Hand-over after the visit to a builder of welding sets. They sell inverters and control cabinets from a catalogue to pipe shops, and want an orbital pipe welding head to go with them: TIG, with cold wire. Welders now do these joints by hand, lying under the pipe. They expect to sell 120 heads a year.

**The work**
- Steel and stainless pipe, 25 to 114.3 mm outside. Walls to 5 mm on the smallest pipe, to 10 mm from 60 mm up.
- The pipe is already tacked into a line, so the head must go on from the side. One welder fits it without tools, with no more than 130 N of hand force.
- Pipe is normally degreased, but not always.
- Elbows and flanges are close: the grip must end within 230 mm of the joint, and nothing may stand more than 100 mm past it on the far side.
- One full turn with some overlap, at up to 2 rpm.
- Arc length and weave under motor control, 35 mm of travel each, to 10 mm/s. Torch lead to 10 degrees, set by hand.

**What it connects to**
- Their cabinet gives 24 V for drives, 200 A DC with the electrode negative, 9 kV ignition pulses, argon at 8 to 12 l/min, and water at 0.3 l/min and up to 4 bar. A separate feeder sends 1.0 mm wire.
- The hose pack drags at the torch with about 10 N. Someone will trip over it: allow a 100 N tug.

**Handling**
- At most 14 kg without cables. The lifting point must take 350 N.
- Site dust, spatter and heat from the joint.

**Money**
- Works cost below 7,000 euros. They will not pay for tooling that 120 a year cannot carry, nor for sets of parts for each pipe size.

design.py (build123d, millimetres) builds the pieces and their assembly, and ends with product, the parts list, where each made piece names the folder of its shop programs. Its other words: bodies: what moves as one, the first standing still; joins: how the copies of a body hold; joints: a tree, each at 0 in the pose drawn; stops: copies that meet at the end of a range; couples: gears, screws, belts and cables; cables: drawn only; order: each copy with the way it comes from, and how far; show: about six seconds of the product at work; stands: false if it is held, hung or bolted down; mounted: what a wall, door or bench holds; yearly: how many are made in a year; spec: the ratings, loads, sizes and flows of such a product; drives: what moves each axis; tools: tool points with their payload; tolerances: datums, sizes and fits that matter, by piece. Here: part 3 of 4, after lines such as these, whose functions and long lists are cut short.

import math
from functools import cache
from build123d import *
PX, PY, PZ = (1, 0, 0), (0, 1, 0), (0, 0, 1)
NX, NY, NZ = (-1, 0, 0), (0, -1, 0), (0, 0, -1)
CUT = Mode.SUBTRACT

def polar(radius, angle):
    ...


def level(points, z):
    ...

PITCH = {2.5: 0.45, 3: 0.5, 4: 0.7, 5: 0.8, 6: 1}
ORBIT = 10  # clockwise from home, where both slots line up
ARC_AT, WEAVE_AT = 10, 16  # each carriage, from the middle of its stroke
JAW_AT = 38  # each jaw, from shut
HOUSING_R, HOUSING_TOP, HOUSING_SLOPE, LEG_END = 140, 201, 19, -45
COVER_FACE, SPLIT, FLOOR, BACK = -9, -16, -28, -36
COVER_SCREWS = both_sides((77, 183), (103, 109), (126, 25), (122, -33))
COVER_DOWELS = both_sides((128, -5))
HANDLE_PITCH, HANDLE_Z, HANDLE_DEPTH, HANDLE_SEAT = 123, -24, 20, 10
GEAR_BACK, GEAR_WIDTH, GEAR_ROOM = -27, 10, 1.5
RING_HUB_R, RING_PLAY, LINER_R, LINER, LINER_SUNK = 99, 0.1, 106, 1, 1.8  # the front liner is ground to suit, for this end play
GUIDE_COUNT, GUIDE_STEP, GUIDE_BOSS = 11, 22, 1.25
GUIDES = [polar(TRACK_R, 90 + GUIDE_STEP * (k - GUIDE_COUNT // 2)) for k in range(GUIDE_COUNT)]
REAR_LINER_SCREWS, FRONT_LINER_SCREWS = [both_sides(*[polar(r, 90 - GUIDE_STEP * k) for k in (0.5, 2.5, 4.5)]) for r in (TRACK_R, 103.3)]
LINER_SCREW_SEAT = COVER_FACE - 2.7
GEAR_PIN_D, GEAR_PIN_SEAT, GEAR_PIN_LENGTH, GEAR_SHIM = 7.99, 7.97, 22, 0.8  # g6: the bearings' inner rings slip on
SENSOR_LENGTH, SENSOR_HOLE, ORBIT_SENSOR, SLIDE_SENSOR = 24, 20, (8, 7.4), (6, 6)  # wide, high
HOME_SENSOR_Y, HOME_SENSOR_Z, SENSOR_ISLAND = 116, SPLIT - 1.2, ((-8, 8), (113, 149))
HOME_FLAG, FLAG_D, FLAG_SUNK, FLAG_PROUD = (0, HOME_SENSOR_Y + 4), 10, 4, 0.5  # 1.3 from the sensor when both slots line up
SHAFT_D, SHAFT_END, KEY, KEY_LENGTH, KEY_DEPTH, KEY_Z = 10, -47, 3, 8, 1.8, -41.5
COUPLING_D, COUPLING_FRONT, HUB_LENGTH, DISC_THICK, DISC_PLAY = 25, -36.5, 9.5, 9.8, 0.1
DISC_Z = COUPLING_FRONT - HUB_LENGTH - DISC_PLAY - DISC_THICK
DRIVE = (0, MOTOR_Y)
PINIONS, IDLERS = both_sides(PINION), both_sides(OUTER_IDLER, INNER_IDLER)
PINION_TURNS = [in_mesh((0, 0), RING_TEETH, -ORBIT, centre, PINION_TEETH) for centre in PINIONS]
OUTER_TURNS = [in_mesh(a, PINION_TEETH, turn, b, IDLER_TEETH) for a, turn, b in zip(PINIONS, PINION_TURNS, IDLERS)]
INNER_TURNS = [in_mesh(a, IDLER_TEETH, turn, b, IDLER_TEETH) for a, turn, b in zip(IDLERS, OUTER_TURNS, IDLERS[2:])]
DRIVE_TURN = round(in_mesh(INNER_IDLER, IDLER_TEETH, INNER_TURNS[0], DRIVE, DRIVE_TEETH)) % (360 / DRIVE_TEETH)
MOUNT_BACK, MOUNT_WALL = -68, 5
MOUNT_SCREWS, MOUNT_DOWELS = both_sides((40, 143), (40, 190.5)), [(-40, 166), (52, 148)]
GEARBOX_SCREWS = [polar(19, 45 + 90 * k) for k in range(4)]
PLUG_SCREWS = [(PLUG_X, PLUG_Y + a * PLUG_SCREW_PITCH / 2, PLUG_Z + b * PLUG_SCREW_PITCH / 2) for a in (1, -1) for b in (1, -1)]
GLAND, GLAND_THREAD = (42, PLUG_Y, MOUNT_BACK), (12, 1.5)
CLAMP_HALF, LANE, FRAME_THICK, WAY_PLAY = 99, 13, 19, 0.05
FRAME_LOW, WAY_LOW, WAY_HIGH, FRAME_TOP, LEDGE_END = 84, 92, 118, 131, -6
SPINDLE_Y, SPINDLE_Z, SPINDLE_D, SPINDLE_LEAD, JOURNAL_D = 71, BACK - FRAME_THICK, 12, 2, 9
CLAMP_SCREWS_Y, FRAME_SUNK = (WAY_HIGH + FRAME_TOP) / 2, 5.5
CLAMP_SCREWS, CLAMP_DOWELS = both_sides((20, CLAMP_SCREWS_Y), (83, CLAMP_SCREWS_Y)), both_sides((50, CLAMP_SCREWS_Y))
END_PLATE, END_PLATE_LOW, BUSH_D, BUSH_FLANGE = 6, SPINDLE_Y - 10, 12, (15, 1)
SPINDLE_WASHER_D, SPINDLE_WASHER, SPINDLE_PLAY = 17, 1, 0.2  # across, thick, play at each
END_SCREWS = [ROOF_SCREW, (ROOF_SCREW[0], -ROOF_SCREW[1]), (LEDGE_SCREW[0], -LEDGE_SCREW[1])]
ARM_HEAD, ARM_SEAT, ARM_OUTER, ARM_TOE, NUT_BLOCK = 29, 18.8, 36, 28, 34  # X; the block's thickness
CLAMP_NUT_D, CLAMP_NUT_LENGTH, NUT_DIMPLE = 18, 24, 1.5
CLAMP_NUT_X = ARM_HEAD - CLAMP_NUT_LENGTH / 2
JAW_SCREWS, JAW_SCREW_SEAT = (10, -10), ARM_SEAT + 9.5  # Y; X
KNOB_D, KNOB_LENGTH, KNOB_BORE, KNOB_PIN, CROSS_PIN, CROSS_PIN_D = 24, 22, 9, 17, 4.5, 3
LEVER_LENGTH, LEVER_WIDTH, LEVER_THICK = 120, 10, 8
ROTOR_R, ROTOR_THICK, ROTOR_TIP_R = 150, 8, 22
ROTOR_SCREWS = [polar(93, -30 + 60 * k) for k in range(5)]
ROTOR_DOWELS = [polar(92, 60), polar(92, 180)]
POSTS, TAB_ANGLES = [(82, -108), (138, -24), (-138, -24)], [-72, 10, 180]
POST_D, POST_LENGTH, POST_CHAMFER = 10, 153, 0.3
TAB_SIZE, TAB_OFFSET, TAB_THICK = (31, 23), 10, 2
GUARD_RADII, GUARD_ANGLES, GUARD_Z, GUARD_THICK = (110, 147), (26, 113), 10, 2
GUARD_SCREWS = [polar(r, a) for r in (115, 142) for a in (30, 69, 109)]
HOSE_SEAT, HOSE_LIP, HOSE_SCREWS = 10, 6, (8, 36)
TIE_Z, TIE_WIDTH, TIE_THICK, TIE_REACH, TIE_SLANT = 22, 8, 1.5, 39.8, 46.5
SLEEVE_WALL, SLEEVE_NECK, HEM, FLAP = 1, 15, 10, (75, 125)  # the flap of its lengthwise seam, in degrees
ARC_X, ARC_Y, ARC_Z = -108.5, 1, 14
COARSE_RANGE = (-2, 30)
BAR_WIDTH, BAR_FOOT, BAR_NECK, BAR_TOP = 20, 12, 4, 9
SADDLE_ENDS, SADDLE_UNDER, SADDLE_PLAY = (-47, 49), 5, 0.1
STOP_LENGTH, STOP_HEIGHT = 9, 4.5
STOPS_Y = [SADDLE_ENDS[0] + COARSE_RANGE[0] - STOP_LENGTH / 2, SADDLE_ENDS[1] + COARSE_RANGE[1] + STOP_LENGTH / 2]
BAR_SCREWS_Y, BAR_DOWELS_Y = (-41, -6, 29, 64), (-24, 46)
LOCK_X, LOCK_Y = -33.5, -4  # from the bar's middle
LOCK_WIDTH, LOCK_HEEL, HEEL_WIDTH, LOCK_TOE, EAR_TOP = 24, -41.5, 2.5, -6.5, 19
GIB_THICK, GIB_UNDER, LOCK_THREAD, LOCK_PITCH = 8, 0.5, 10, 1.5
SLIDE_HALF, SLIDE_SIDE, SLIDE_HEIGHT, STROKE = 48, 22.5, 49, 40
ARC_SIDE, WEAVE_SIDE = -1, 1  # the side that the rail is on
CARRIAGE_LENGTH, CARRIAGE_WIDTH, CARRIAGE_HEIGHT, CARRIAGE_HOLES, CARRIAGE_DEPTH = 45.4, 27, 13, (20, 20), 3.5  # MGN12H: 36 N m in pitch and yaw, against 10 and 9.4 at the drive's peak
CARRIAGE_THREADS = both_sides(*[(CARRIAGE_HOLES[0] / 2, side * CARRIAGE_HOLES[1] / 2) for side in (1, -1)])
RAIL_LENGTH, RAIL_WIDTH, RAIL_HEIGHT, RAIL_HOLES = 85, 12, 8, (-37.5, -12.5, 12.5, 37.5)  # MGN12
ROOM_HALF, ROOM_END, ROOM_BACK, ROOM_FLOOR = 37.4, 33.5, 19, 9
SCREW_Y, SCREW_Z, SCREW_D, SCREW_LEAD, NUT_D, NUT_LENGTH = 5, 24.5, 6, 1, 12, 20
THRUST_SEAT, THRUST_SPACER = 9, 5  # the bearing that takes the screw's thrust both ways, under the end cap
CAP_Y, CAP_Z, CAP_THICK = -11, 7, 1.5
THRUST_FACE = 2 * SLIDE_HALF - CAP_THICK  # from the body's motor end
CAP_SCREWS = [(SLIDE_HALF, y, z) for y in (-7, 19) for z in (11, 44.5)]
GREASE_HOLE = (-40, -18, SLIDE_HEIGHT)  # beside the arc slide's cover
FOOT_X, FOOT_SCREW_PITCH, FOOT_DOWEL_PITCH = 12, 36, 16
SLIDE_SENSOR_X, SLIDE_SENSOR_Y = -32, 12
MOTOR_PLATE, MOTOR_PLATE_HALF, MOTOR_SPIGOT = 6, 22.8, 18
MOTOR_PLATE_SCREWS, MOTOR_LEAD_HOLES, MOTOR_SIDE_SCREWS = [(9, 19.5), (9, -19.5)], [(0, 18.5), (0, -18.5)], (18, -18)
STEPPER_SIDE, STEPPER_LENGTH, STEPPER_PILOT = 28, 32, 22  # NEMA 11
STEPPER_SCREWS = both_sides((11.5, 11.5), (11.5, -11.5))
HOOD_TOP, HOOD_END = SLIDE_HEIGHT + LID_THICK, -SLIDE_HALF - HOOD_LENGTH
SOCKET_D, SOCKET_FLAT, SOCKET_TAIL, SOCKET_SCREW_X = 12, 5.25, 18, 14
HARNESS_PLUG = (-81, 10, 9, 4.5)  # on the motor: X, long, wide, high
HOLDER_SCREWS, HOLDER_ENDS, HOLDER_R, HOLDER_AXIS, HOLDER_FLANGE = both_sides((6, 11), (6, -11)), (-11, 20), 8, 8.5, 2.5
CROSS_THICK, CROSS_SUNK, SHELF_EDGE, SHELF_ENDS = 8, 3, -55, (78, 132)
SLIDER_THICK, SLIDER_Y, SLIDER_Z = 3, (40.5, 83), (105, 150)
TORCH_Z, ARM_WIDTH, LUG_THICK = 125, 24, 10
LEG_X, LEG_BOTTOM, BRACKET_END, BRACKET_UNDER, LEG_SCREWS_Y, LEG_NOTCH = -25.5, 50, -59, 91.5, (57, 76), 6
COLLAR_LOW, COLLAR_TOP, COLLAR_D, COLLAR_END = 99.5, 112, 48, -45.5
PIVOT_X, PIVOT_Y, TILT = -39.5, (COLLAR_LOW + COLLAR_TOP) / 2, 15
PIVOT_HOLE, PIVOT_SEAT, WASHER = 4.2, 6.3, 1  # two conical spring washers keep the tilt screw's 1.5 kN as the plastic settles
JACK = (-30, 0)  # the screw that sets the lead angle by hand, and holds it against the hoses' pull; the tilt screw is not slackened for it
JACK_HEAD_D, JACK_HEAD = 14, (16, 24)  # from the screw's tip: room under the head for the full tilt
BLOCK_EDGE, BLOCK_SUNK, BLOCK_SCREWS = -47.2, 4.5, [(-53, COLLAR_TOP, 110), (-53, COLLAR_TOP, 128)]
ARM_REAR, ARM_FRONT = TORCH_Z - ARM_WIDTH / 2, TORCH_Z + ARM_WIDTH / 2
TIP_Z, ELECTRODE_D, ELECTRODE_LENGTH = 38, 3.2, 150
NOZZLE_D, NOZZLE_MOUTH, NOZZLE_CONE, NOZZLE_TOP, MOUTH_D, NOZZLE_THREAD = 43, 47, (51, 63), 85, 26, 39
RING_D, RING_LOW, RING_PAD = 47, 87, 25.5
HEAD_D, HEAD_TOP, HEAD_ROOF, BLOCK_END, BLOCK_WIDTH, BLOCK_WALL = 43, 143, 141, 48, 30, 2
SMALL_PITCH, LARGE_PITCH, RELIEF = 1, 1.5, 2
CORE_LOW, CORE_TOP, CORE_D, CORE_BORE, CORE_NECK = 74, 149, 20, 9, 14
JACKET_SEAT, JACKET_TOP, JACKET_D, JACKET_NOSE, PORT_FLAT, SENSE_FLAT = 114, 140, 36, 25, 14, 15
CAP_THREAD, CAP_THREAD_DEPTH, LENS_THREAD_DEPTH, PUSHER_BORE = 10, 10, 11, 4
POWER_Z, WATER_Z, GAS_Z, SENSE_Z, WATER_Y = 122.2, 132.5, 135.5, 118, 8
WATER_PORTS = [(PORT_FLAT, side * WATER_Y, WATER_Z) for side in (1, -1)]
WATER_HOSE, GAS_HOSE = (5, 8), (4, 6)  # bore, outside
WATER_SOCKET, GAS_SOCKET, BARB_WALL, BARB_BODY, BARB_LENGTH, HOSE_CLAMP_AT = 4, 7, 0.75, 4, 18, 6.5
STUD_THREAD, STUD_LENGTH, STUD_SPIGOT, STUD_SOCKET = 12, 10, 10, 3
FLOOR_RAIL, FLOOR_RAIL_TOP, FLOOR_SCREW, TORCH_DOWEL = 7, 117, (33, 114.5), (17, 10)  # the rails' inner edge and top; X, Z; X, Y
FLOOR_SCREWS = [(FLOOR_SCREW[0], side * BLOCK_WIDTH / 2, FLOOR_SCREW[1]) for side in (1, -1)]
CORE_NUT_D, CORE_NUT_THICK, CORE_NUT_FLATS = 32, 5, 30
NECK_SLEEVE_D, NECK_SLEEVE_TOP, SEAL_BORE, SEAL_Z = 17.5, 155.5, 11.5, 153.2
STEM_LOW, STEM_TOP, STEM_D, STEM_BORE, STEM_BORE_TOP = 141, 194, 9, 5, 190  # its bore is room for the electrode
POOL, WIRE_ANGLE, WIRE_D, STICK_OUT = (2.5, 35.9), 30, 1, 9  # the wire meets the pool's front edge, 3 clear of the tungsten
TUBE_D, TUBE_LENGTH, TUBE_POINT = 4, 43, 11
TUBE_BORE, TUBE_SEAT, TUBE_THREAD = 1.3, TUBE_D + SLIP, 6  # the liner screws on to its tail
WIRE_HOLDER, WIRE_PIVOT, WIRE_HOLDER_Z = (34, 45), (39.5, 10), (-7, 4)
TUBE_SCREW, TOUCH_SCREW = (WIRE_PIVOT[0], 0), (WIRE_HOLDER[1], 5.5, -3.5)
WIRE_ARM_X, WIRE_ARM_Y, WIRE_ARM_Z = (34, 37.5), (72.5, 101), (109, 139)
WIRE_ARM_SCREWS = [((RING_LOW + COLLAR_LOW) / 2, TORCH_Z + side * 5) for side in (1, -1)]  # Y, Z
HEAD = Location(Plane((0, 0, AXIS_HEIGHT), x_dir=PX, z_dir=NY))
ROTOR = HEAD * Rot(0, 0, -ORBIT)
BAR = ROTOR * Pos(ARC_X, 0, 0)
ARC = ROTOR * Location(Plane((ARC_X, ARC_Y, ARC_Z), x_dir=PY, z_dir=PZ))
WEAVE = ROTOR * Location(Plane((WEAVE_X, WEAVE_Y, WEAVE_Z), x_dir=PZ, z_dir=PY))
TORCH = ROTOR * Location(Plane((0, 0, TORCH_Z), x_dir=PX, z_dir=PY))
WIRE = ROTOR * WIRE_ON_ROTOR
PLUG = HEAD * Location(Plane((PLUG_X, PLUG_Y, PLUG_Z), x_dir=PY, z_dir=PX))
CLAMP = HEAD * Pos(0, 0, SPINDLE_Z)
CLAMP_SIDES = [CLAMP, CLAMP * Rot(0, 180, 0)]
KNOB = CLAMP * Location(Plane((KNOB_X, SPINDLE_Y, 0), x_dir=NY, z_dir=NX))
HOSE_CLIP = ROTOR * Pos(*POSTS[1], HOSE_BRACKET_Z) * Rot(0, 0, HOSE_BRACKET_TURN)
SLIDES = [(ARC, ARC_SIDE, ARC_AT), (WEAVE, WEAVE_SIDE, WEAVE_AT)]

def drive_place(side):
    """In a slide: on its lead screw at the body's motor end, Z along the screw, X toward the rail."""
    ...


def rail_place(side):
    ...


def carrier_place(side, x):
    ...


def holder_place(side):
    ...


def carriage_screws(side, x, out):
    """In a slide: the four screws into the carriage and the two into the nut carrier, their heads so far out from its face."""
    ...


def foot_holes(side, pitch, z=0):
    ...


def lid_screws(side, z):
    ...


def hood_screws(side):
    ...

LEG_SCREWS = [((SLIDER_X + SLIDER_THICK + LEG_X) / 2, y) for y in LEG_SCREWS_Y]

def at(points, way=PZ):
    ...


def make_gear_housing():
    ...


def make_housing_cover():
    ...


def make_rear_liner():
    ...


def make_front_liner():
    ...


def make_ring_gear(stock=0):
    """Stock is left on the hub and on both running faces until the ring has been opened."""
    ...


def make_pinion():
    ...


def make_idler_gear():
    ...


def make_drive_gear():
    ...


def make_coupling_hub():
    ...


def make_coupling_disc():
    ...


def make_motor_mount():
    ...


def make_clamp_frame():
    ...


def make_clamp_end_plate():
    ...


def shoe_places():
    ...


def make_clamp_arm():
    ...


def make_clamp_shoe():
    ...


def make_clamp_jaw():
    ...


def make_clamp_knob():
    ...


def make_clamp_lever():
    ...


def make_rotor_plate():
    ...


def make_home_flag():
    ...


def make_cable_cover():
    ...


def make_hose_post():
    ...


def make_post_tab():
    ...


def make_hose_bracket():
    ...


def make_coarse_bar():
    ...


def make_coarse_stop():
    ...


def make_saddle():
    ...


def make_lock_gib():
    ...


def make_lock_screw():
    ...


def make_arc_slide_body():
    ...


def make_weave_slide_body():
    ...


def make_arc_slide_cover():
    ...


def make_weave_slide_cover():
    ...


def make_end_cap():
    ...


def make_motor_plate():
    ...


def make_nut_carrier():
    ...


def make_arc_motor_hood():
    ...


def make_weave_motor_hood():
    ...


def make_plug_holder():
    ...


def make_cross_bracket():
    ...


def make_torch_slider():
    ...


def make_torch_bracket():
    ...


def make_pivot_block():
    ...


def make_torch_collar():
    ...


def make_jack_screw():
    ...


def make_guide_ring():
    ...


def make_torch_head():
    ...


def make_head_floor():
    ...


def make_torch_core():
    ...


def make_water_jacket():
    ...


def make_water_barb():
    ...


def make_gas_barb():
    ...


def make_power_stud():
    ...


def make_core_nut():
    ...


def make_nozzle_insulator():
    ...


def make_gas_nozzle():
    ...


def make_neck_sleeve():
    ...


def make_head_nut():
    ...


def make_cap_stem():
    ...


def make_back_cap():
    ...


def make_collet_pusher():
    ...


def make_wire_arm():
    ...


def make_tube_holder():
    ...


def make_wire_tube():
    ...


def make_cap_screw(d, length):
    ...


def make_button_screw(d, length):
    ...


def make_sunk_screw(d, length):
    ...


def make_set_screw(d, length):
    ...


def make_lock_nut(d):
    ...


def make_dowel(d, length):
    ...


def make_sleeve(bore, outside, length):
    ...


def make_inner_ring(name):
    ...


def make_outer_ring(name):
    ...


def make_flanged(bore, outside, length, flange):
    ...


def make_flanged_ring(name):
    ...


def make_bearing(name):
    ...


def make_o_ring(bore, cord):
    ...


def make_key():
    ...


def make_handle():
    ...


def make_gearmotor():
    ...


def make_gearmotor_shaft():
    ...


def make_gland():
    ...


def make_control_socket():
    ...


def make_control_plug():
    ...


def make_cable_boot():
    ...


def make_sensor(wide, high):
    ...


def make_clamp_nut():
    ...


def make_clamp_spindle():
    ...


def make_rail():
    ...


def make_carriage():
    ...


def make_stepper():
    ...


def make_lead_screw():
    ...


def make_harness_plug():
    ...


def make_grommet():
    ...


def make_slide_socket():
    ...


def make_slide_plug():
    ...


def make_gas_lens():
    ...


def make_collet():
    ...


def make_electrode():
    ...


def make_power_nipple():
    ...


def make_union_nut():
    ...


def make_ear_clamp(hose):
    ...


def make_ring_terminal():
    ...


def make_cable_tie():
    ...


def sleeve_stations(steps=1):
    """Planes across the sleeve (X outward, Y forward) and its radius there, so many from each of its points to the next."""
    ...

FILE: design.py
def sleeve_section(plane, r):
    edge, root = FLAP
    middle = (edge + root) / 2
    with BuildSketch(plane) as sketch:
        with BuildLine():
            ThreePointArc(polar(r, root), polar(r, middle + 180), polar(r, edge))
            Line(polar(r, edge), polar(r + SLEEVE_WALL, edge))
            ThreePointArc(polar(r + SLEEVE_WALL, edge), polar(r + 0.8 * SLEEVE_WALL, middle), polar(r, root))
        make_face()
    return sketch.sketch


def make_hose_sleeve():
    planes, radii = zip(*sleeve_stations(3))
    through = [planes[0].offset(-0.5), *planes[1:-1], planes[-1].offset(0.5)]
    with BuildPart() as sleeve:
        loft([sleeve_section(plane, r) for plane, r in zip(planes, radii)])
        loft([Face(Wire.make_circle(r - SLEEVE_WALL, plane)) for plane, r in zip(through, radii)], mode=CUT)
        with BuildSketch(planes[0].offset(2.5)):  # the hem
            Circle(radii[0] + 2)
            Circle(radii[0] - SLEEVE_WALL / 2, mode=CUT)
        extrude(amount=-HEM)
    return sleeve.part


# ================================================================ assembly
if __name__ == "__main__":
    def copies(place, shape, points=((0, 0, 0),), way=PZ):
        return [place * spot * shape for spot in at(points, way)]

    def gears(shape, centres, turns):
        return [HEAD * Pos(*c, GEAR_BACK) * Rot(0, 0, t) * shape for c, t in zip(centres, turns)]

    shaft = HEAD * Pos(*DRIVE, 0) * Rot(0, 0, DRIVE_TURN)
    hubs = [shaft * Pos(0, 0, COUPLING_FRONT) * Rot(180, 0, 0), shaft * Pos(0, 0, DISC_Z - DISC_PLAY - HUB_LENGTH) * Rot(0, 0, 90)]
    gear_faces = [spot for c in PINIONS + IDLERS for spot in at([(*c, GEAR_BACK)]) + at([(*c, GEAR_BACK + GEAR_WIDTH)], NZ)]
    spindle = CLAMP * Location(Plane((0, SPINDLE_Y, 0), x_dir=NY, z_dir=NX))
    arms = [side * Pos(JAW_AT, 0, 0) for side in CLAMP_SIDES]
    frame, arm, shoe, jaw, end_plate = make_clamp_frame(), make_clamp_arm(), make_clamp_shoe(), make_clamp_jaw(), make_clamp_end_plate()
    post, tab, barb = make_hose_post(), make_post_tab(), make_water_barb()
    cap, plate, carrier, holder = make_end_cap(), make_motor_plate(), make_nut_carrier(), make_plug_holder()
    drives = [slide * drive_place(side) for slide, side, _ in SLIDES]
    rails = [slide * rail_place(side) for slide, side, _ in SLIDES]
    carriers = [slide * carrier_place(side, x) for slide, side, x in SLIDES]
    holders = [slide * holder_place(side) for slide, side, _ in SLIDES]
    sockets = [h * Location(Plane((HOLDER_ENDS[1], 0, HOLDER_AXIS), x_dir=NZ, z_dir=PX)) for h in holders]
    sensors = [HEAD * Pos(0, HOME_SENSOR_Y, HOME_SENSOR_Z) * Rot(0, 0, 90), *[s * Pos(SLIDE_SENSOR_X, -side * SLIDE_SENSOR_Y, ROOM_FLOOR) for s, side, _ in SLIDES]]
    arc_screws, weave_screws = carriage_screws(ARC_SIDE, ARC_AT, CROSS_THICK - CROSS_SUNK), carriage_screws(WEAVE_SIDE, WEAVE_AT, SLIDER_THICK)
    pivot = ROTOR * Pos(PIVOT_X, PIVOT_Y, 0)
    thrusts = [d * Pos(0, 0, THRUST_FACE - THRUST_SEAT) for d in drives]
    *water_ports, gas_port, power_port = [TORCH * Location(Plane(p, x_dir=PY, z_dir=PX)) for p in (*WATER_PORTS, (PORT_FLAT, 0, GAS_Z), (PORT_FLAT, 0, POWER_Z))]
    hose_end = lambda hose: Pos(0, 0, BARB_BODY) * make_sleeve(*hose, BLOCK_END - PORT_FLAT - BARB_BODY)
    terminals = [TORCH * Location(Plane((-SENSE_FLAT, 0, SENSE_Z), x_dir=PY, z_dir=NX)), WIRE * Location(Plane(TOUCH_SCREW, x_dir=NZ, z_dir=PX))]
    assembly = Compound(children=[
        HEAD * make_gear_housing(),  # Gear housing-1
        HEAD * make_housing_cover(),  # Housing cover-1
        *copies(HEAD, make_dowel(5, 12), level(COVER_DOWELS, SPLIT - 7)),  # Dowel 5x12
        *copies(HEAD, make_cap_screw(5, 12), level(COVER_SCREWS, COVER_FACE - 5)),  # Cover screw
        HEAD * Pos(0, 0, FLOOR) * make_rear_liner(),  # Rear liner-1
        HEAD * Pos(0, 0, SPLIT + LINER_SUNK) * Rot(0, 180, 0) * make_front_liner(),  # Front liner-1
        *copies(HEAD, make_button_screw(2.5, 5), level(REAR_LINER_SCREWS, FLOOR + LINER) + level(FRONT_LINER_SCREWS, LINER_SCREW_SEAT)),  # Liner screw

        *copies(HEAD, make_dowel(4, 14), level(GUIDES, FLOOR + GUIDE_BOSS + 5 - 14)),  # Guide pin
        *copies(HEAD, make_bearing("624"), level(GUIDES, FLOOR + GUIDE_BOSS)),  # Guide bearing
        ROTOR * make_ring_gear(),  # Ring gear-1
        *gears(make_pinion(), PINIONS, PINION_TURNS),  # Pinion
        *gears(make_idler_gear(), IDLERS, OUTER_TURNS + INNER_TURNS),  # Idler gear
        *copies(HEAD, make_dowel(GEAR_PIN_D, GEAR_PIN_LENGTH), level(PINIONS + IDLERS, BACK + 0.5)),  # Gear pin
        *[HEAD * face * make_inner_ring("688") for face in gear_faces],  # Gear bearing inner ring
        *[HEAD * face * make_flanged_ring("688") for face in gear_faces],  # Gear bearing outer ring
        *copies(HEAD, make_sleeve(8.1, 10.5, GEAR_SHIM), level(PINIONS + IDLERS, GEAR_BACK + GEAR_WIDTH)),  # Gear shim
        shaft * Pos(0, 0, SPLIT) * make_inner_ring("688"),  # Journal bearing inner ring-1
        shaft * Pos(0, 0, SPLIT) * make_outer_ring("688"),  # Journal bearing outer ring-1
        shaft * make_drive_gear(),  # Drive gear-1
        shaft * Pos(0, 0, FLOOR - 5) * make_inner_ring("6800"),  # Drive bearing inner ring-1
        shaft * Pos(0, 0, FLOOR - 5) * make_outer_ring("6800"),  # Drive bearing outer ring-1
        shaft * Pos(0, 0, KEY_Z) * make_key(),  # Drive key-1
        *[h * make_coupling_hub() for h in hubs],  # Coupling hub
        shaft * Pos(0, 0, DISC_Z) * make_coupling_disc(),  # Coupling disc-1
        *[c for h in hubs for c in copies(h, make_set_screw(4, 6), [(0, SHAFT_D / 2 + 6, HUB_LENGTH / 2)], PY)],  # Coupling set screw
        HEAD * make_motor_mount(),  # Motor mount-1
        *copies(HEAD, make_dowel(5, 12), level(MOUNT_DOWELS, BACK - 6)),  # Dowel 5x12
        *copies(HEAD, make_cap_screw(4, 35), level(MOUNT_SCREWS, MOUNT_BACK + 4.5), NZ),  # Mount screw
        HEAD * Pos(*DRIVE, MOUNT_BACK) * make_gearmotor(),  # Orbit gearmotor-1
        shaft * Pos(0, 0, MOUNT_BACK) * Rot(0, 0, 90) * make_gearmotor_shaft(),  # Orbit gearmotor shaft-1
        *copies(HEAD * Pos(*DRIVE, 0), make_cap_screw(4, 12), level(GEARBOX_SCREWS, MOUNT_BACK + MOUNT_WALL)),  # Gearbox screw
        *copies(HEAD, make_gland(), [GLAND], NZ),  # Motor cable gland
        PLUG * make_control_socket(),  # Control socket-1
        *copies(HEAD * Pos(2.5, 0, 0), make_button_screw(3, 8), PLUG_SCREWS, PX),  # Socket screw
        PLUG * make_control_plug(),  # Control plug-1
        PLUG * make_cable_boot(),  # Cable boot-1
        sensors[0] * make_sensor(*ORBIT_SENSOR),  # Orbit home sensor-1
        *[s * make_sensor(*SLIDE_SENSOR) for s in sensors[1:]],  # Slide home sensor
        *[s * Pos(SENSOR_HOLE, 0, high / 2) * make_button_screw(2.5, 8) for s, (_, high) in zip(sensors, (ORBIT_SENSOR, SLIDE_SENSOR, SLIDE_SENSOR))],  # Sensor screw
        HEAD * Pos(0, HOUSING_TOP, HANDLE_Z) * make_handle(),  # Handle-1
        *copies(HEAD, make_cap_screw(6, 20), [(side * HANDLE_PITCH / 2, HOUSING_TOP + HANDLE_SEAT, HANDLE_Z) for side in (1, -1)], PY),  # Handle screw

        *[side * frame for side in CLAMP_SIDES],  # Clamp frame
        *copies(HEAD, make_dowel(5, 40), level(CLAMP_DOWELS, FLOOR - 0.5), NZ),  # Clamp dowel
        *copies(CLAMP, make_cap_screw(5, 40), level(CLAMP_SCREWS, FRAME_SUNK - FRAME_THICK), NZ),  # Clamp frame screw
        *[side * Location(Plane.YZ.offset(CLAMP_HALF)) * end_plate for side in CLAMP_SIDES],  # Clamp end plate
        *[c for side in CLAMP_SIDES for c in copies(side, make_flanged(JOURNAL_D, BUSH_D, END_PLATE, BUSH_FLANGE), [(CLAMP_HALF, SPINDLE_Y, 0)], PX)],  # Spindle bush
        *[c for side in CLAMP_SIDES for c in copies(side, make_button_screw(4, 12), [(CLAMP_HALF + END_PLATE, y, z) for y, z in END_SCREWS], PX)],  # End plate screw
        *[a * arm for a in arms],  # Clamp arm
        *[a * place * shoe for a in arms for place in shoe_places()],  # Clamp shoe
        *[CLAMP * Rot(0, 0, turn) * Pos(JAW_AT + ARM_SEAT, 0, 0) * jaw for turn in (0, 180)],  # Clamp jaw
        *[c for a in arms for c in copies(a, make_cap_screw(5, 16), [(JAW_SCREW_SEAT, y, 0) for y in JAW_SCREWS], PX)],  # Jaw screw
        spindle * make_clamp_spindle(),  # Clamp spindle-1
        *[spindle * Pos(0, 0, z) * make_sleeve(JOURNAL_D + 0.1, SPINDLE_WASHER_D, SPINDLE_WASHER) for z in (CLAMP_HALF - SPINDLE_WASHER, CLAMP_HALF + END_PLATE)],  # Spindle washer
        *[a * Location(Plane((CLAMP_NUT_X, SPINDLE_Y, 0), x_dir=NZ, z_dir=PX)) * make_clamp_nut() for a in arms],  # Clamp nut
        *[c for a in arms for c in copies(a, make_set_screw(4, 8), [(CLAMP_NUT_X, SPINDLE_Y, NUT_DIMPLE - CLAMP_NUT_D / 2 - 8)], NZ)],  # Clamp nut screw
        KNOB * make_clamp_knob(),  # Clamp knob-1
        *copies(KNOB, make_dowel(CROSS_PIN_D, 20), [(0, -10, CROSS_PIN)], PY),  # Knob pin
        KNOB * Location(Plane((0, LEVER_THICK / 2, KNOB_PIN), x_dir=PX, z_dir=NY)) * make_clamp_lever(),  # Clamp lever-1
        *copies(KNOB, make_dowel(4, 20), [(0, -10, KNOB_PIN)], PY),  # Lever pin

        ROTOR * make_rotor_plate(),  # Rotor plate-1
        ROTOR * Pos(*HOME_FLAG, -ROTOR_THICK - FLAG_PROUD) * make_home_flag(),  # Home flag-1
        *copies(ROTOR, make_dowel(5, 12), level(ROTOR_DOWELS, -ROTOR_THICK - 6)),  # Dowel 5x12
        *copies(ROTOR, make_cap_screw(4, 12), level(ROTOR_SCREWS, -4.2)),  # Rotor screw
        *copies(ROTOR, post, level(POSTS, 0)),  # Hose post
        *copies(ROTOR, make_sunk_screw(5, 16), level(POSTS, -ROTOR_THICK), NZ),  # Post screw
        *[ROTOR * Pos(*p, POST_LENGTH) * Rot(0, 0, a) * Pos(TAB_OFFSET, 0, 0) * tab for p, a in zip(POSTS, TAB_ANGLES)],  # Post tab
        *copies(ROTOR, make_button_screw(4, 8), level(POSTS, POST_LENGTH + TAB_THICK)),  # Tab screw
        HOSE_CLIP * make_hose_bracket(),  # Hose bracket-1
        *copies(HOSE_CLIP, make_set_screw(4, 5), [(POST_D / 2 + 5, 0, z) for z in HOSE_SCREWS], PX),  # Bracket set screw
        HOSE_CLIP * Pos(0, 0, TIE_Z) * make_cable_tie(),  # Cable tie-1
        ROTOR * make_hose_sleeve(),  # Hose sleeve-1
        ROTOR * Pos(0, 0, GUARD_Z) * make_cable_cover(),  # Cable cover-1
        *copies(ROTOR, make_sleeve(3.2, 5, GUARD_Z), level(GUARD_SCREWS, 0)),  # Cover spacer
        *copies(ROTOR, make_button_screw(3, 16), level(GUARD_SCREWS, GUARD_Z + GUARD_THICK)),  # Cable cover screw

        BAR * make_coarse_bar(),  # Coarse bar-1
        *copies(BAR, make_dowel(4, 12), [(0, y, -6) for y in BAR_DOWELS_Y]),  # Dowel 4x12
        *copies(BAR, make_cap_screw(4, 12), [(0, y, BAR_TOP - 4.2) for y in BAR_SCREWS_Y]),  # Bar screw
        *copies(BAR, make_coarse_stop(), [(0, y, BAR_TOP) for y in STOPS_Y]),  # Coarse stop
        *copies(BAR, make_cap_screw(3, 8), [(0, y, BAR_TOP + STOP_HEIGHT - 3) for y in STOPS_Y]),  # Stop screw
        BAR * make_saddle(),  # Saddle-1
        BAR * Pos(0, LOCK_Y, GIB_UNDER) * make_lock_gib(),  # Lock gib-1
        BAR * Pos(LOCK_X, LOCK_Y, EAR_TOP) * make_lock_screw(),  # Lock screw-1
        *copies(ARC, make_sunk_screw(5, 12), foot_holes(ARC_SIDE, FOOT_SCREW_PITCH, BAR_TOP - ARC_Z), NZ),  # Saddle screw
        *[c for s, side, _ in SLIDES for c in copies(s, make_dowel(4, 12), foot_holes(side, FOOT_DOWEL_PITCH, -4.5))],  # Dowel 4x12

        ARC * make_arc_slide_body(),  # Arc slide body-1
        WEAVE * make_weave_slide_body(),  # Weave slide body-1
        ARC * Pos(0, 0, SLIDE_HEIGHT) * make_arc_slide_cover(),  # Arc slide cover-1
        WEAVE * Pos(0, 0, SLIDE_HEIGHT) * make_weave_slide_cover(),  # Weave slide cover-1
        *[c for s, side, _ in SLIDES for c in copies(s, make_button_screw(2.5, 8), lid_screws(side, HOOD_TOP))],  # Slide cover screw
        *[s * Location(Plane.YZ.offset(SLIDE_HALF - CAP_THICK)) * cap for s, _, _ in SLIDES],  # End cap
        *[c for s, _, _ in SLIDES for c in copies(s, make_button_screw(3, 5), CAP_SCREWS, PX)],  # End cap screw
        *copies(ARC, make_button_screw(2.5, 5), [GREASE_HOLE]),  # Grease hole screw
        *[r * make_rail() for r in rails],  # Rail
        *[r * Pos(x, 0, 0) * make_carriage() for r, (_, _, x) in zip(rails, SLIDES)],  # Carriage
        *[c for r in rails for c in copies(r, make_cap_screw(3, 8), [(x, 0, RAIL_HEIGHT - 4.5) for x in RAIL_HOLES])],  # Rail screw
        *[d * plate for d in drives],  # Motor plate
        *[c for d in drives for c in copies(d, make_cap_screw(3, 12), level(MOTOR_PLATE_SCREWS, -MOTOR_PLATE), NZ)],  # Motor plate screw
        *[d * Pos(0, 0, -MOTOR_PLATE) * make_stepper() for d in drives],  # Slide motor
        *[c for d in drives for c in copies(d, make_cap_screw(2.5, 6), level(STEPPER_SCREWS, -2.7))],  # Slide motor screw
        *[d * make_lead_screw() for d in drives],  # Lead screw
        *[c * Pos(0, 0, -NUT_LENGTH / 2) * make_sleeve(SCREW_D + 0.1, NUT_D, NUT_LENGTH) for c in carriers],  # Lead nut
        *[c * carrier for c in carriers],  # Nut carrier
        *[s for c in carriers for s in copies(c, make_set_screw(4, 4), [(0, NUT_D / 2 + 4, 0)], PY)],  # Nut set screw
        *[t * make_inner_ring("694") for t in thrusts],  # Screw bearing inner ring
        *[t * make_outer_ring("694") for t in thrusts],  # Screw bearing outer ring
        *[t * Pos(0, 0, THRUST_SEAT - THRUST_SPACER) * make_lock_nut(3) for t in thrusts],  # Thrust nut
        *[t * Pos(0, 0, THRUST_SEAT - THRUST_SPACER) * make_sleeve(9.5, 10.9, THRUST_SPACER) for t in thrusts],  # Thrust spacer
        *[s * Pos(HARNESS_PLUG[0], -side * SCREW_Y, SCREW_Z + STEPPER_SIDE / 2) * make_harness_plug() for s, side, _ in SLIDES],  # Harness plug
        ARC * make_arc_motor_hood(),  # Arc motor hood-1
        WEAVE * make_weave_motor_hood(),  # Weave motor hood-1
        *[c for s, _, _ in SLIDES for y in (1, -1) for c in copies(s, make_button_screw(2.5, 6), hood_screws(y), (0, y, 0))],  # Hood screw
        *[h * make_grommet() for h in holders],  # Grommet
        *[s * Pos(-SLIDE_HALF - MOTOR_PLATE, -side * SCREW_Y, SCREW_Z + MOTOR_LEAD_HOLES[0][1]) * Rot(0, 90, 0) * make_sleeve(2, 4, 17) for s, side, _ in SLIDES],  # Lead bush
        *[h * holder for h in holders],  # Plug holder
        *[c for h in holders for c in copies(h, make_button_screw(2.5, 5), level(HOLDER_SCREWS, HOLDER_FLANGE))],  # Holder screw
        *[s * make_slide_socket() for s in sockets],  # Slide socket
        *[c for h in holders for c in copies(h, make_set_screw(3, 3), [(SOCKET_SCREW_X, 0, HOLDER_AXIS - SOCKET_FLAT - 3)], NZ)],  # Socket set screw
        *[s * make_slide_plug() for s in sockets],  # Slide plug
        *[s * Pos(0, 0, 30) * make_sleeve(8.2, 10, 16) for s in sockets],  # Plug boot
        ROTOR * make_cross_bracket(),  # Cross bracket-1
        *copies(ARC, make_cap_screw(3, 8), arc_screws[0], NY),  # Cross bracket screw
        *copies(ARC, make_cap_screw(3, 12), arc_screws[1], NY),  # Arc carrier screw
        *copies(WEAVE, make_cap_screw(5, 16), foot_holes(WEAVE_SIDE, FOOT_SCREW_PITCH, -CROSS_THICK), NZ),  # Shelf screw

        ROTOR * make_torch_slider(),  # Torch slider-1
        *copies(WEAVE, make_sunk_screw(3, 6), weave_screws[0], PY),  # Slider screw
        *copies(WEAVE, make_sunk_screw(3, 10), weave_screws[1], PY),  # Weave carrier screw
        ROTOR * make_torch_bracket(),  # Torch bracket-1
        *copies(ROTOR, make_cap_screw(4, 25), level(LEG_SCREWS, ARM_FRONT - LEG_NOTCH)),  # Torch bracket screw
        ROTOR * make_pivot_block(),  # Pivot block-1
        *copies(ROTOR * Pos(0, -BLOCK_SUNK, 0), make_cap_screw(4, 16), BLOCK_SCREWS, PY),  # Pivot block screw
        pivot * Pos(0, 0, ARM_FRONT - PIVOT_SEAT + WASHER) * make_cap_screw(4, 35),  # Tilt screw-1
        *[pivot * Pos(0, 0, z) * make_sleeve(4.3, 9, WASHER) for z in (ARM_FRONT - PIVOT_SEAT, ARM_REAR - LUG_THICK - WASHER)],  # Tilt washer
        pivot * Pos(0, 0, ARM_REAR - LUG_THICK - WASHER) * Rot(180, 0, 0) * make_lock_nut(4),  # Tilt nut-1
        TORCH * make_torch_collar(),  # Torch collar-1
        TORCH * Pos(*JACK, COLLAR_LOW) * make_jack_screw(),  # Jack screw-1
        *copies(TORCH, make_dowel(3, 20), level([TORCH_DOWEL], COLLAR_LOW - 3.5)),  # Torch dowel
        TORCH * make_guide_ring(),  # Guide ring-1
        TORCH * make_torch_core(),  # Torch core-1
        TORCH * make_water_jacket(),  # Water jacket-1
        *[port * barb for port in water_ports],  # Water barb
        gas_port * make_gas_barb(),  # Gas barb-1
        power_port * make_power_stud(),  # Power stud-1
        *[port * hose_end(WATER_HOSE) for port in water_ports],  # Water hose
        gas_port * hose_end(GAS_HOSE),  # Gas hose-1
        *[port * Pos(0, 0, HOSE_CLAMP_AT) * make_ear_clamp(WATER_HOSE) for port in water_ports],  # Water hose clamp
        gas_port * Pos(0, 0, HOSE_CLAMP_AT) * make_ear_clamp(GAS_HOSE),  # Gas hose clamp-1
        power_port * Pos(0, 0, STUD_LENGTH) * make_power_nipple(),  # Power nipple-1
        power_port * Pos(0, 0, STUD_LENGTH) * make_union_nut(),  # Union nut-1
        *[t * make_ring_terminal() for t in terminals],  # Ring terminal
        *[t * Pos(0, 0, 0.8) * make_button_screw(3, 5) for t in terminals],  # Terminal screw
        TORCH * make_head_floor(),  # Head floor-1
        TORCH * Pos(0, 0, RING_LOW - CORE_NUT_THICK) * make_core_nut(),  # Core nut-1
        TORCH * make_torch_head(),  # Torch head-1
        *[c for p, out in zip(FLOOR_SCREWS, (PY, NY)) for c in copies(TORCH, make_button_screw(2.5, 6), [p], out)],  # Head screw
        TORCH * make_neck_sleeve(),  # Neck sleeve-1
        TORCH * make_head_nut(),  # Head nut-1
        TORCH * make_nozzle_insulator(),  # Nozzle insulator-1
        TORCH * make_gas_nozzle(),  # Gas nozzle-1
        TORCH * make_gas_lens(),  # Gas lens-1
        TORCH * make_collet(),  # Collet-1
        TORCH * make_collet_pusher(),  # Collet pusher-1
        TORCH * Pos(0, 0, TIP_Z) * make_electrode(),  # Electrode-1
        TORCH * make_cap_stem(),  # Cap stem-1
        TORCH * make_back_cap(),  # Back cap-1
        TORCH * Pos(0, 0, SEAL_Z) * make_o_ring(9, 1.5),  # Cap seal-1
        ROTOR * make_wire_arm(),  # Wire arm-1
        *copies(ROTOR, make_cap_screw(3, 12), [(WIRE_ARM_X[0] - 3.2, y, z) for y, z in WIRE_ARM_SCREWS], PX),  # Wire arm screw
        WIRE * make_tube_holder(),  # Tube holder-1
        WIRE * Pos(*WIRE_PIVOT, WIRE_HOLDER_Z[1]) * make_button_screw(4, 20),  # Aiming screw-1
        *copies(WIRE, make_wire_tube(), [(STICK_OUT, 0, 0)], PX),  # Wire tube
        *copies(WIRE, make_set_screw(3, 5), [(*TUBE_SCREW, -TUBE_D / 2 - 5)], NZ),  # Tube set screw
    ])

# ================================================================ the product
ALUMINIUM, STAINLESS, FREE_STAINLESS, BRASS, INSULATOR = "aluminium 6061-T6", "stainless steel 304", "stainless steel 303", "brass C360", "phenolic laminate"
HARD_ALUMINIUM, GEAR_STEEL, HOT_INSULATOR = "aluminium 7075-T6", "alloy steel 42CrMo4", "PPS-GF40"  # the steel is bought quenched, tempered and stress relieved
SILVER, BLACK, TAN = "#d9dde2 anodised", "#17181a anodised", "#cdb79a plastic"
BRAID, CLEAR_PINK, CLEAR, ORANGE = "#23272a fabric", "#cf9aa2 plastic", "#d8c6cc plastic", "#e8541c rubber"
GEAR_MOTOR = "brushless servo motor 56 mm 24 V 40 W 3000 rpm with multi-turn absolute encoder, planetary gearbox 200:1, 10 N m"
SLIDE_MOTOR = "NEMA 11 stepper motor 24 V 1 A 0.07 N m with encoder, keyed plug, and lead screw Tr6x1 with preloaded bronze nut"
TWIN_SCREW = "right and left hand lead screw Tr12x2 with two bronze nuts, ends machined to order"
RAIL = "miniature profile rail MGN12 with carriage MGN12H"
POWER_END = "power cable end 35 mm2 200 A: crimped nipple with captive union nut M12x1"
CONTROL_CONNECTOR, SLIDE_CONNECTOR = "circular connector pair, 16 pins 5 A, keyed, with strain relief", "push-pull connector pair, 12 pins 2 A, keyed, the socket with a flat and a pigtail"


def spot(place, *point):
    return [round(v, 3) for v in (place * Pos(*point)).position]


def way(place, direction):
    return [round(v, 6) for v in (place * Pos(*direction)).position - place.position]


def some(name, *numbers):
    """Copies of a piece: the first so many, or from one number to another."""
    first, last = numbers if len(numbers) == 2 else (1, numbers[0])
    return [f"{name}-{k}" for k in range(first, last + 1)]


def one(*names, copy=1):
    return [f"{name}-{copy}" for name in names]


def made(name, material, finish=None, **more):
    return {name: {"folder": name.lower().replace(" ", "_"), "material": material, **({"finish": finish} if finish else {}), **more}}


def bought(name, what, **more):
    return {name: {"bought": what, **more}}


def thread(male, d, pitch, start, end):
    along = lambda p: list(p) if isinstance(p, tuple) else [0, 0, p]
    return {"male": male, "d": d, "pitch": pitch, "from": along(start), "to": along(end)}


# Stainless A2-70. Every screw that is not a setting or a terminal goes in with medium thread lock, and the neck sleeve with PTFE paste.
SCREWS = {"ISO4762": {"M5x12": ["Cover screw"], "M4x35": ["Mount screw", "Tilt screw"], "M4x12": ["Gearbox screw", "Rotor screw", "Bar screw"], "M6x20": ["Handle screw"],
                      "M5x40": ["Clamp frame screw"], "M3x8": ["Stop screw", "Rail screw", "Cross bracket screw"], "M2.5x6": ["Slide motor screw"],
                      "M3x12": ["Motor plate screw", "Arc carrier screw", "Wire arm screw"], "M5x16": ["Jaw screw", "Shelf screw"], "M4x25": ["Torch bracket screw"],
                      "M4x16": ["Pivot block screw"]},
          "ISO7380": {"M3x8": ["Socket screw"], "M2.5x8": ["Sensor screw", "Slide cover screw"], "M4x12": ["End plate screw"], "M4x8": ["Tab screw"], "M3x16": ["Cable cover screw"],
                      "M3x5": ["End cap screw", "Terminal screw"], "M2.5x6": ["Hood screw", "Head screw"], "M2.5x5": ["Holder screw", "Liner screw", "Grease hole screw"], "M4x20": ["Aiming screw"]},
          "ISO10642": {"M5x16": ["Post screw"], "M5x12": ["Saddle screw"], "M3x6": ["Slider screw"], "M3x10": ["Weave carrier screw"]},
          "ISO4026": {"M4x6": ["Coupling set screw"], "M4x4": ["Nut set screw"], "M4x5": ["Bracket set screw"], "M4x8": ["Clamp nut screw"],
                      "M3x3": ["Socket set screw"], "M3x5": ["Tube set screw"]},
          "ISO10511": {"M4": ["Tilt nut"], "M3": ["Thrust nut"]},
          "ISO2338": {"5x12": ["Dowel 5x12"], "4x12": ["Dowel 4x12"], "4x14": ["Guide pin"], "5x40": ["Clamp dowel"], "4x20": ["Lever pin"], "3x20": ["Torch dowel"]}}

pieces = {
    **made("Gear housing", ALUMINIUM, SILVER), **made("Housing cover", ALUMINIUM, SILVER), **made("Motor mount", ALUMINIUM, SILVER),
    **made("Rear liner", "phosphor bronze"), **made("Front liner", "phosphor bronze"), **made("Ring gear", GEAR_STEEL, "blackened steel"),
    **made("Pinion", GEAR_STEEL), **made("Idler gear", GEAR_STEEL), **made("Drive gear", GEAR_STEEL),
    **made("Coupling hub", HARD_ALUMINIUM, "aluminium"), **made("Coupling disc", "acetal (POM)", "white plastic"),
    **made("Clamp frame", HARD_ALUMINIUM, "#5a5850 anodised"), **made("Clamp end plate", HARD_ALUMINIUM, "#5a5850 anodised"), **made("Clamp arm", HARD_ALUMINIUM, "#5a5850 anodised"),
    **made("Clamp shoe", "phosphor bronze"), **made("Clamp jaw", "stainless steel 420"), **made("Clamp knob", ALUMINIUM, BLACK), **made("Clamp lever", STAINLESS),
    **made("Rotor plate", ALUMINIUM, BLACK), **made("Cable cover", "aluminium 5052-H32", BLACK), **made("Hose post", FREE_STAINLESS), **made("Post tab", STAINLESS),
    **made("Hose bracket", ALUMINIUM, "aluminium"), **made("Home flag", "free-cutting steel 11SMnPb30", "blackened steel"),
    **made("Coarse bar", FREE_STAINLESS), **made("Coarse stop", ALUMINIUM, "aluminium"), **made("Saddle", HARD_ALUMINIUM, "aluminium"),
    **made("Lock gib", GEAR_STEEL, "blackened steel", threads=[thread(False, LOCK_THREAD, LOCK_PITCH, (LOCK_X, 0, GIB_THICK), (LOCK_X, 0, 0))]),
    **made("Lock screw", FREE_STAINLESS, threads=[thread(True, LOCK_THREAD, LOCK_PITCH, -6, GIB_UNDER - EAR_TOP)]),
    **made("Arc slide body", ALUMINIUM, "aluminium"), **made("Weave slide body", ALUMINIUM, "aluminium"), **made("End cap", "aluminium 5052-H32", "aluminium"),
    **made("Arc slide cover", "aluminium 5052-H32", BLACK), **made("Weave slide cover", "aluminium 5052-H32", BLACK),
    **made("Motor plate", ALUMINIUM, "aluminium"), **made("Nut carrier", ALUMINIUM, "aluminium"), **made("Arc motor hood", STAINLESS), **made("Weave motor hood", STAINLESS),
    **made("Plug holder", ALUMINIUM, "aluminium"), **made("Cross bracket", ALUMINIUM, "aluminium"), **made("Torch slider", HARD_ALUMINIUM, "#b8a483 anodised"),
    **made("Torch bracket", HOT_INSULATOR, TAN), **made("Pivot block", HOT_INSULATOR, TAN), **made("Torch collar", HOT_INSULATOR, TAN, threads=[thread(False, 4, PITCH[4], (*JACK, COLLAR_TOP), (*JACK, COLLAR_LOW))]),
    **made("Jack screw", FREE_STAINLESS, threads=[thread(True, 4, PITCH[4], JACK_HEAD[0], 0)]), **made("Wire arm", HOT_INSULATOR, TAN),
    **made("Guide ring", HOT_INSULATOR, "#85807d plastic"), **made("Torch head", INSULATOR, "#26282e plastic"), **made("Head floor", INSULATOR, "#26282e plastic"),
    **made("Torch core", "copper", threads=[thread(True, CORE_NECK, SMALL_PITCH, CORE_TOP, JACKET_TOP + RELIEF), thread(False, CAP_THREAD, SMALL_PITCH, CORE_TOP, CORE_TOP - CAP_THREAD_DEPTH)]),
    **made("Water jacket", "copper", threads=[thread(True, JACKET_NOSE, LARGE_PITCH, CORE_LOW, RING_LOW + 1)]), **made("Water barb", STAINLESS), **made("Gas barb", STAINLESS),
    **made("Power stud", "copper", threads=[thread(True, STUD_THREAD, SMALL_PITCH, STUD_LENGTH, 1)]),
    **made("Core nut", BRASS, threads=[thread(False, JACKET_NOSE, LARGE_PITCH, 0, CORE_NUT_THICK)]),
    **made("Nozzle insulator", "PTFE", "#d8d2c6 plastic", threads=[thread(False, JACKET_NOSE, LARGE_PITCH, CORE_LOW, RING_LOW - CORE_NUT_THICK - 0.5), thread(True, NOZZLE_THREAD, LARGE_PITCH, CORE_LOW, NOZZLE_TOP - 3)]),
    **made("Gas nozzle", FREE_STAINLESS, threads=[thread(False, NOZZLE_THREAD, LARGE_PITCH, NOZZLE_TOP, CORE_LOW - 1)]),
    **made("Neck sleeve", HOT_INSULATOR, "#26282e plastic", threads=[thread(False, CORE_NECK, SMALL_PITCH, HEAD_ROOF, CORE_TOP + 0.4)]), **made("Head nut", FREE_STAINLESS),
    **made("Cap stem", HOT_INSULATOR, "#26282e plastic", threads=[thread(True, CAP_THREAD, SMALL_PITCH, STEM_LOW, CORE_TOP)]), **made("Back cap", ALUMINIUM, "aluminium"), **made("Collet pusher", BRASS),
    **made("Tube holder", FREE_STAINLESS), **made("Wire tube", STAINLESS, threads=[thread(True, TUBE_D, PITCH[TUBE_D], TUBE_LENGTH, TUBE_LENGTH - TUBE_THREAD)]),

    **{name: {"bought": f"{standard} {size}", "finish": "stainless steel"} for standard, sizes in SCREWS.items() for size, names in sizes.items() for name in names},
    **bought("Guide bearing", "BEARING 624"),
    **{f"{name} bearing {ring} ring": {"bought": f"BEARING {size}"} for name, size in (("Journal", 688), ("Drive", 6800)) for ring in ("inner", "outer")},
    **{f"{name} bearing {ring} ring": {"bought": what, "material": "bearing steel 100Cr6"} for ring in ("inner", "outer")
       for name, what in (("Gear", "flanged ball bearing F688ZZ 8 x 16 x 5"), ("Screw", "ball bearing 694ZZ 4 x 11 x 4"))},
    **bought("Gear pin", "hardened locating pin 8 g6 x 22", material="bearing steel 100Cr6"), **bought("Gear shim", "bearing spacer ring 8 x 10.5 x 0.8", material=STAINLESS),
    **bought("Thrust spacer", "outer ring spacer for bearing 694, 5 long", material=STAINLESS), **bought("Tilt washer", "conical spring washer DIN 6796 M4", material="stainless spring steel 301"),
    **bought("Drive key", "parallel key DIN 6885 A 3x3x8", material="steel C45"),
    **bought("Orbit gearmotor", GEAR_MOTOR, finish="#b4b8c8 paint", grams=1750, threads=[thread(False, 4, 0.7, (x, y, 0), (x, y, -9)) for x, y in GEARBOX_SCREWS]),
    **bought("Orbit gearmotor shaft", GEAR_MOTOR, material="steel C45", grams=30),
    **bought("Motor cable gland", "GLAND M12", finish="black plastic"),
    **bought("Control socket", CONTROL_CONNECTOR, finish="#8e929c paint", grams=25), **bought("Control plug", CONTROL_CONNECTOR, finish="stainless steel", grams=55),
    **bought("Cable boot", CONTROL_CONNECTOR, material="rubber", finish="black rubber", grams=6),
    **bought("Orbit home sensor", "inductive proximity sensor 8 x 7.4 x 24, top face, 2.5 mm on steel, 24 V NPN", finish="black plastic", grams=4),
    **bought("Slide home sensor", "inductive proximity sensor 6 x 6 x 24, top face, 1.6 mm on all metals, 24 V NPN", finish="black plastic", grams=3),
    **bought("Handle", "bridge handle, glass-filled nylon, holes 123 mm apart", material="PA6-GF30", finish="black plastic", grams=55),
    **bought("Clamp spindle", TWIN_SCREW, material="steel C45", grams=160), **bought("Clamp nut", TWIN_SCREW, material="phosphor bronze", grams=31),
    **bought("Spindle bush", "flanged sintered bronze bush 9 x 12 x 6", material="sintered bronze"), **bought("Spindle washer", "hardened thrust washer 9 x 17 x 1", material="stainless steel 420"),
    **bought("Knob pin", "hardened dowel pin ISO 8734 3x20", material="bearing steel 100Cr6"),
    **bought("Cable tie", "nylon cable tie 8 mm wide", material="PA6", finish="#d5d8d2 plastic", flexible=True, grams=3),
    **bought("Hose sleeve", "flame-proof fabric hose sleeve 40 mm", material="fabric", finish="#1b1c1e fabric", grams=25),
    **bought("Cover spacer", "spacer sleeve 5 x 3.2 x 10", material=BRASS),
    **bought("Rail", RAIL, material="stainless steel 420", grams=55),
    **bought("Carriage", RAIL, material="stainless steel 420", grams=54, threads=[thread(False, 3, 0.5, (x, y, CARRIAGE_HEIGHT), (x, y, CARRIAGE_HEIGHT - CARRIAGE_DEPTH)) for x, y in CARRIAGE_THREADS]),
    **bought("Slide motor", SLIDE_MOTOR, finish="black paint", grams=125, threads=[thread(False, 2.5, 0.45, (x, y, 0), (x, y, -3.5)) for x, y in STEPPER_SCREWS]),
    **bought("Lead screw", SLIDE_MOTOR, material=FREE_STAINLESS, grams=27, threads=[thread(True, 3, 0.5, THRUST_FACE - 0.5, THRUST_FACE - THRUST_SPACER - 1)]),
    **bought("Lead nut", SLIDE_MOTOR, material="phosphor bronze", grams=15), **bought("Harness plug", SLIDE_MOTOR, finish="white plastic", grams=1),
    **bought("Slide socket", SLIDE_CONNECTOR, finish="chrome", grams=8), **bought("Slide plug", SLIDE_CONNECTOR, finish="chrome", grams=18),
    **bought("Plug boot", SLIDE_CONNECTOR, material="rubber", finish="black rubber", grams=1),
    **bought("Cap seal", "ORING 9x1.5", material="silicone"),
    **bought("Grommet", "rubber grommet for a 12 mm hole in 1.5 mm sheet", material="rubber"), **bought("Lead bush", "silicone tube 4 x 2, 17 long", material="silicone"),
    **bought("Gas lens", "TIG gas lens collet body for 3.2 mm electrode", material="copper", threads=[thread(True, CAP_THREAD, SMALL_PITCH, CORE_LOW, CORE_LOW + 9)]),
    **bought("Collet", "TIG collet 3.2 mm x 50", material="copper", flexible=True),
    **bought("Electrode", "tungsten electrode WL20 3.2 x 150", material="tungsten", finish="#55565a paint"),
    **bought("Water hose", "braided coolant hose 8 x 5, 10 bar", material="rubber EPDM", finish=ORANGE), **bought("Gas hose", "argon hose 6 x 4", material="TPU", finish=CLEAR),
    **bought("Water hose clamp", "stepless ear clamp for 8 mm hose", material=STAINLESS), **bought("Gas hose clamp", "stepless ear clamp for 6 mm hose", material=STAINLESS),
    **bought("Power nipple", POWER_END, material="copper"), **bought("Union nut", POWER_END, material=BRASS, threads=[thread(False, STUD_THREAD, SMALL_PITCH, -7.5, 0.5)]),
    **bought("Ring terminal", "insulated ring terminal M3, 0.75 mm2", material="copper", finish="tin"),
}

GEAR_BODIES = ["right pinion", "left pinion", "right outer idler", "left outer idler", "right inner idler", "left inner idler"]
GEAR_COPIES = some("Pinion", 2) + some("Idler gear", 4)


def slide_unit(k, name):
    """What stands still in slide unit k."""
    return [*one(f"{name} slide body", f"{name} slide cover", f"{name} motor hood"), f"Slide home sensor-{k}", f"Sensor screw-{k + 1}",
            *one("End cap", "Rail", "Motor plate", "Slide motor", "Harness plug", "Screw bearing outer ring", "Thrust spacer", "Plug holder", "Slide socket", "Socket set screw", "Slide plug", "Plug boot", "Grommet", "Lead bush", copy=k),
            *[c for piece, n in (("Slide cover screw", 4), ("End cap screw", 4), ("Rail screw", 4), ("Motor plate screw", 2), ("Slide motor screw", 4), ("Hood screw", 4), ("Holder screw", 4))
              for c in some(piece, n * (k - 1) + 1, n * k)]]


def carriage_unit(k):
    return one("Carriage", "Lead nut", "Nut carrier", "Nut set screw", copy=k)


def jaw_unit(k):
    return [*one("Clamp arm", "Clamp jaw", "Clamp nut", "Clamp nut screw", copy=k), *some("Clamp shoe", 2 * k - 1, 2 * k), *some("Jaw screw", 2 * k - 1, 2 * k)]


bodies = {
    "housing": ["Gear housing-1"],
    "rotor": [*one("Ring gear", "Rotor plate", "Home flag", "Hose bracket", "Cable tie", "Hose sleeve", "Cable cover", "Coarse bar"), *some("Bracket set screw", 2), *some("Dowel 5x12", 5, 6), *some("Rotor screw", 5),
              *[c for name in ("Hose post", "Post screw", "Post tab", "Tab screw") for c in some(name, 3)], *some("Bar screw", 4), *some("Cover spacer", 6), *some("Cable cover screw", 6),
              *some("Dowel 4x12", 2), *some("Coarse stop", 2), *some("Stop screw", 2)],
    **{body: [gear, *some("Gear bearing outer ring", 2 * k + 1, 2 * k + 2)] for k, (body, gear) in enumerate(zip(GEAR_BODIES, GEAR_COPIES))},
    "drive shaft": [*one("Drive gear", "Drive bearing inner ring", "Journal bearing inner ring", "Drive key", "Coupling disc", "Orbit gearmotor shaft"), *some("Coupling hub", 2), *some("Coupling set screw", 2)],  # the disc floats between its hubs
    "clamp spindle": one("Clamp spindle", "Clamp knob", "Knob pin", "Lever pin"),
    "clamp lever": ["Clamp lever-1"],
    "right jaw": jaw_unit(1),
    "left jaw": jaw_unit(2),
    "arc slide": [*one("Saddle", "Lock gib", "Lock screw", "Grease hole screw"), *some("Saddle screw", 2), *some("Dowel 4x12", 3, 4), *slide_unit(1, "Arc")],
    "arc screw": one("Lead screw", "Screw bearing inner ring", "Thrust nut"),
    "weave slide": [*carriage_unit(1), "Cross bracket-1", *some("Cross bracket screw", 4), *some("Arc carrier screw", 2), *some("Shelf screw", 2), *some("Dowel 4x12", 5, 6), *slide_unit(2, "Weave")],
    "weave screw": one("Lead screw", "Screw bearing inner ring", "Thrust nut", copy=2),
    "torch carrier": [*carriage_unit(2), *one("Torch slider", "Torch bracket", "Pivot block", "Tilt screw", "Tilt nut"), *some("Tilt washer", 2), *some("Slider screw", 4), *some("Weave carrier screw", 2),
                      *some("Torch bracket screw", 2), *some("Pivot block screw", 2)],
    "torch": [*one("Torch collar", "Jack screw", "Torch dowel", "Guide ring", "Torch core", "Water jacket", "Gas barb", "Power stud", "Gas hose", "Gas hose clamp", "Power nipple", "Union nut", "Head floor", "Core nut",
                   "Torch head", "Neck sleeve", "Head nut", "Nozzle insulator", "Gas nozzle", "Gas lens", "Collet", "Collet pusher", "Electrode", "Cap stem", "Back cap", "Cap seal",
                   "Wire arm", "Tube holder", "Aiming screw", "Wire tube", "Tube set screw"),
              *[c for name in ("Water barb", "Water hose", "Water hose clamp", "Ring terminal", "Terminal screw", "Head screw", "Wire arm screw") for c in some(name, 2)]],
}


def joint(name, kind, on, moves, place, point, direction, **more):
    return {"name": name, "type": kind, "on": on, "moves": moves, "at": spot(place, *point), "axis": way(place, direction), **more}


JAW_OPEN, JAW_SHUT = CLAMP_HALF - SPINDLE_WASHER - ARM_HEAD - JAW_AT, -JAW_AT
joints = [
    joint("orbit", "hinge", "housing", "rotor", HEAD, (0, 0, GEAR_BACK + 3), PZ, range=[ORBIT - 370, ORBIT + 370]),
    *[joint(body, "hinge", "housing", body, HEAD, (*centre, GEAR_BACK + GEAR_WIDTH / 2), PZ) for body, centre in zip(GEAR_BODIES + ["drive shaft"], PINIONS + IDLERS + [DRIVE])],
    joint("coarse", "slide", "rotor", "arc slide", BAR, (0, sum(SADDLE_ENDS) / 2, BAR_TOP), PY, range=list(COARSE_RANGE), holds_by=["Lock gib-1", "Coarse bar-1"]),
    joint("arc length", "slide", "arc slide", "weave slide", ARC * rail_place(ARC_SIDE), (ARC_AT, 0, RAIL_HEIGHT), PX, range=[-STROKE / 2 - ARC_AT, STROKE / 2 - ARC_AT]),
    joint("arc screw", "hinge", "arc slide", "arc screw", ARC * drive_place(ARC_SIDE), (0, 0, -MOTOR_PLATE), PZ),
    joint("weave", "slide", "weave slide", "torch carrier", WEAVE * rail_place(WEAVE_SIDE), (WEAVE_AT, 0, RAIL_HEIGHT), PX, range=[-STROKE / 2 - WEAVE_AT, STROKE / 2 - WEAVE_AT]),
    joint("weave screw", "hinge", "weave slide", "weave screw", WEAVE * drive_place(WEAVE_SIDE), (0, 0, -MOTOR_PLATE), PZ),
    joint("torch lead", "hinge", "torch carrier", "torch", ROTOR, (PIVOT_X, PIVOT_Y, TORCH_Z), PZ, range=[0, TILT], holds_by=["Pivot block-1", "Torch collar-1"]),  # the bracket's leg leaves no room the other way; it lags when the orbit is reversed
    joint("clamp", "hinge", "housing", "clamp spindle", HEAD, (0, SPINDLE_Y, SPINDLE_Z), PX, range=[360 * JAW_SHUT / SPINDLE_LEAD, 360 * JAW_OPEN / SPINDLE_LEAD], after={"clamp lever": 90}),
    joint("clamp lever", "hinge", "clamp spindle", "clamp lever", KNOB, (0, 0, KNOB_PIN), NY, range=[0, 180], holds_by="hand"),
    joint("right jaw", "slide", "housing", "right jaw", CLAMP_SIDES[0], (JAW_AT, WAY_LOW, -LANE / 2), PX, range=[JAW_SHUT, JAW_OPEN]),
    joint("left jaw", "slide", "housing", "left jaw", CLAMP_SIDES[1], (JAW_AT, WAY_LOW, -LANE / 2), PX, range=[JAW_SHUT, JAW_OPEN]),
]

stops = [
    *[{"joint": "coarse", "at": end, "between": ["Saddle-1", stop]} for end, stop in zip(COARSE_RANGE, some("Coarse stop", 2))],
    *[{"joint": name, "at": end * STROKE / 2 - x, "between": [f"Carriage-{k}", body]}
      for k, name, x, body in ((1, "arc length", ARC_AT, "Arc slide body-1"), (2, "weave", WEAVE_AT, "Weave slide body-1")) for end in (-1, 1)],
    *[{"joint": "torch lead", "at": end, "between": ["Torch collar-1", "Torch bracket-1"]} for end in (0, TILT)],
    *[{"joint": "clamp lever", "at": end, "between": ["Clamp lever-1", "Clamp knob-1"]} for end in (0, 180)],
    {"joint": "clamp", "at": 360 * JAW_OPEN / SPINDLE_LEAD, "between": ["Clamp nut-2", "Spindle washer-1"]},
    {"joint": "clamp", "at": 360 * JAW_SHUT / SPINDLE_LEAD, "between": some("Clamp arm", 2)},
]


def mesh(follower, driver, ratio):
    gear = dict(zip(GEAR_BODIES, GEAR_COPIES), orbit="Ring gear-1", **{"drive shaft": "Drive gear-1"})
    return {"follows": follower, "drive": driver, "ratio": -ratio, "between": [gear[follower], gear[driver]]}
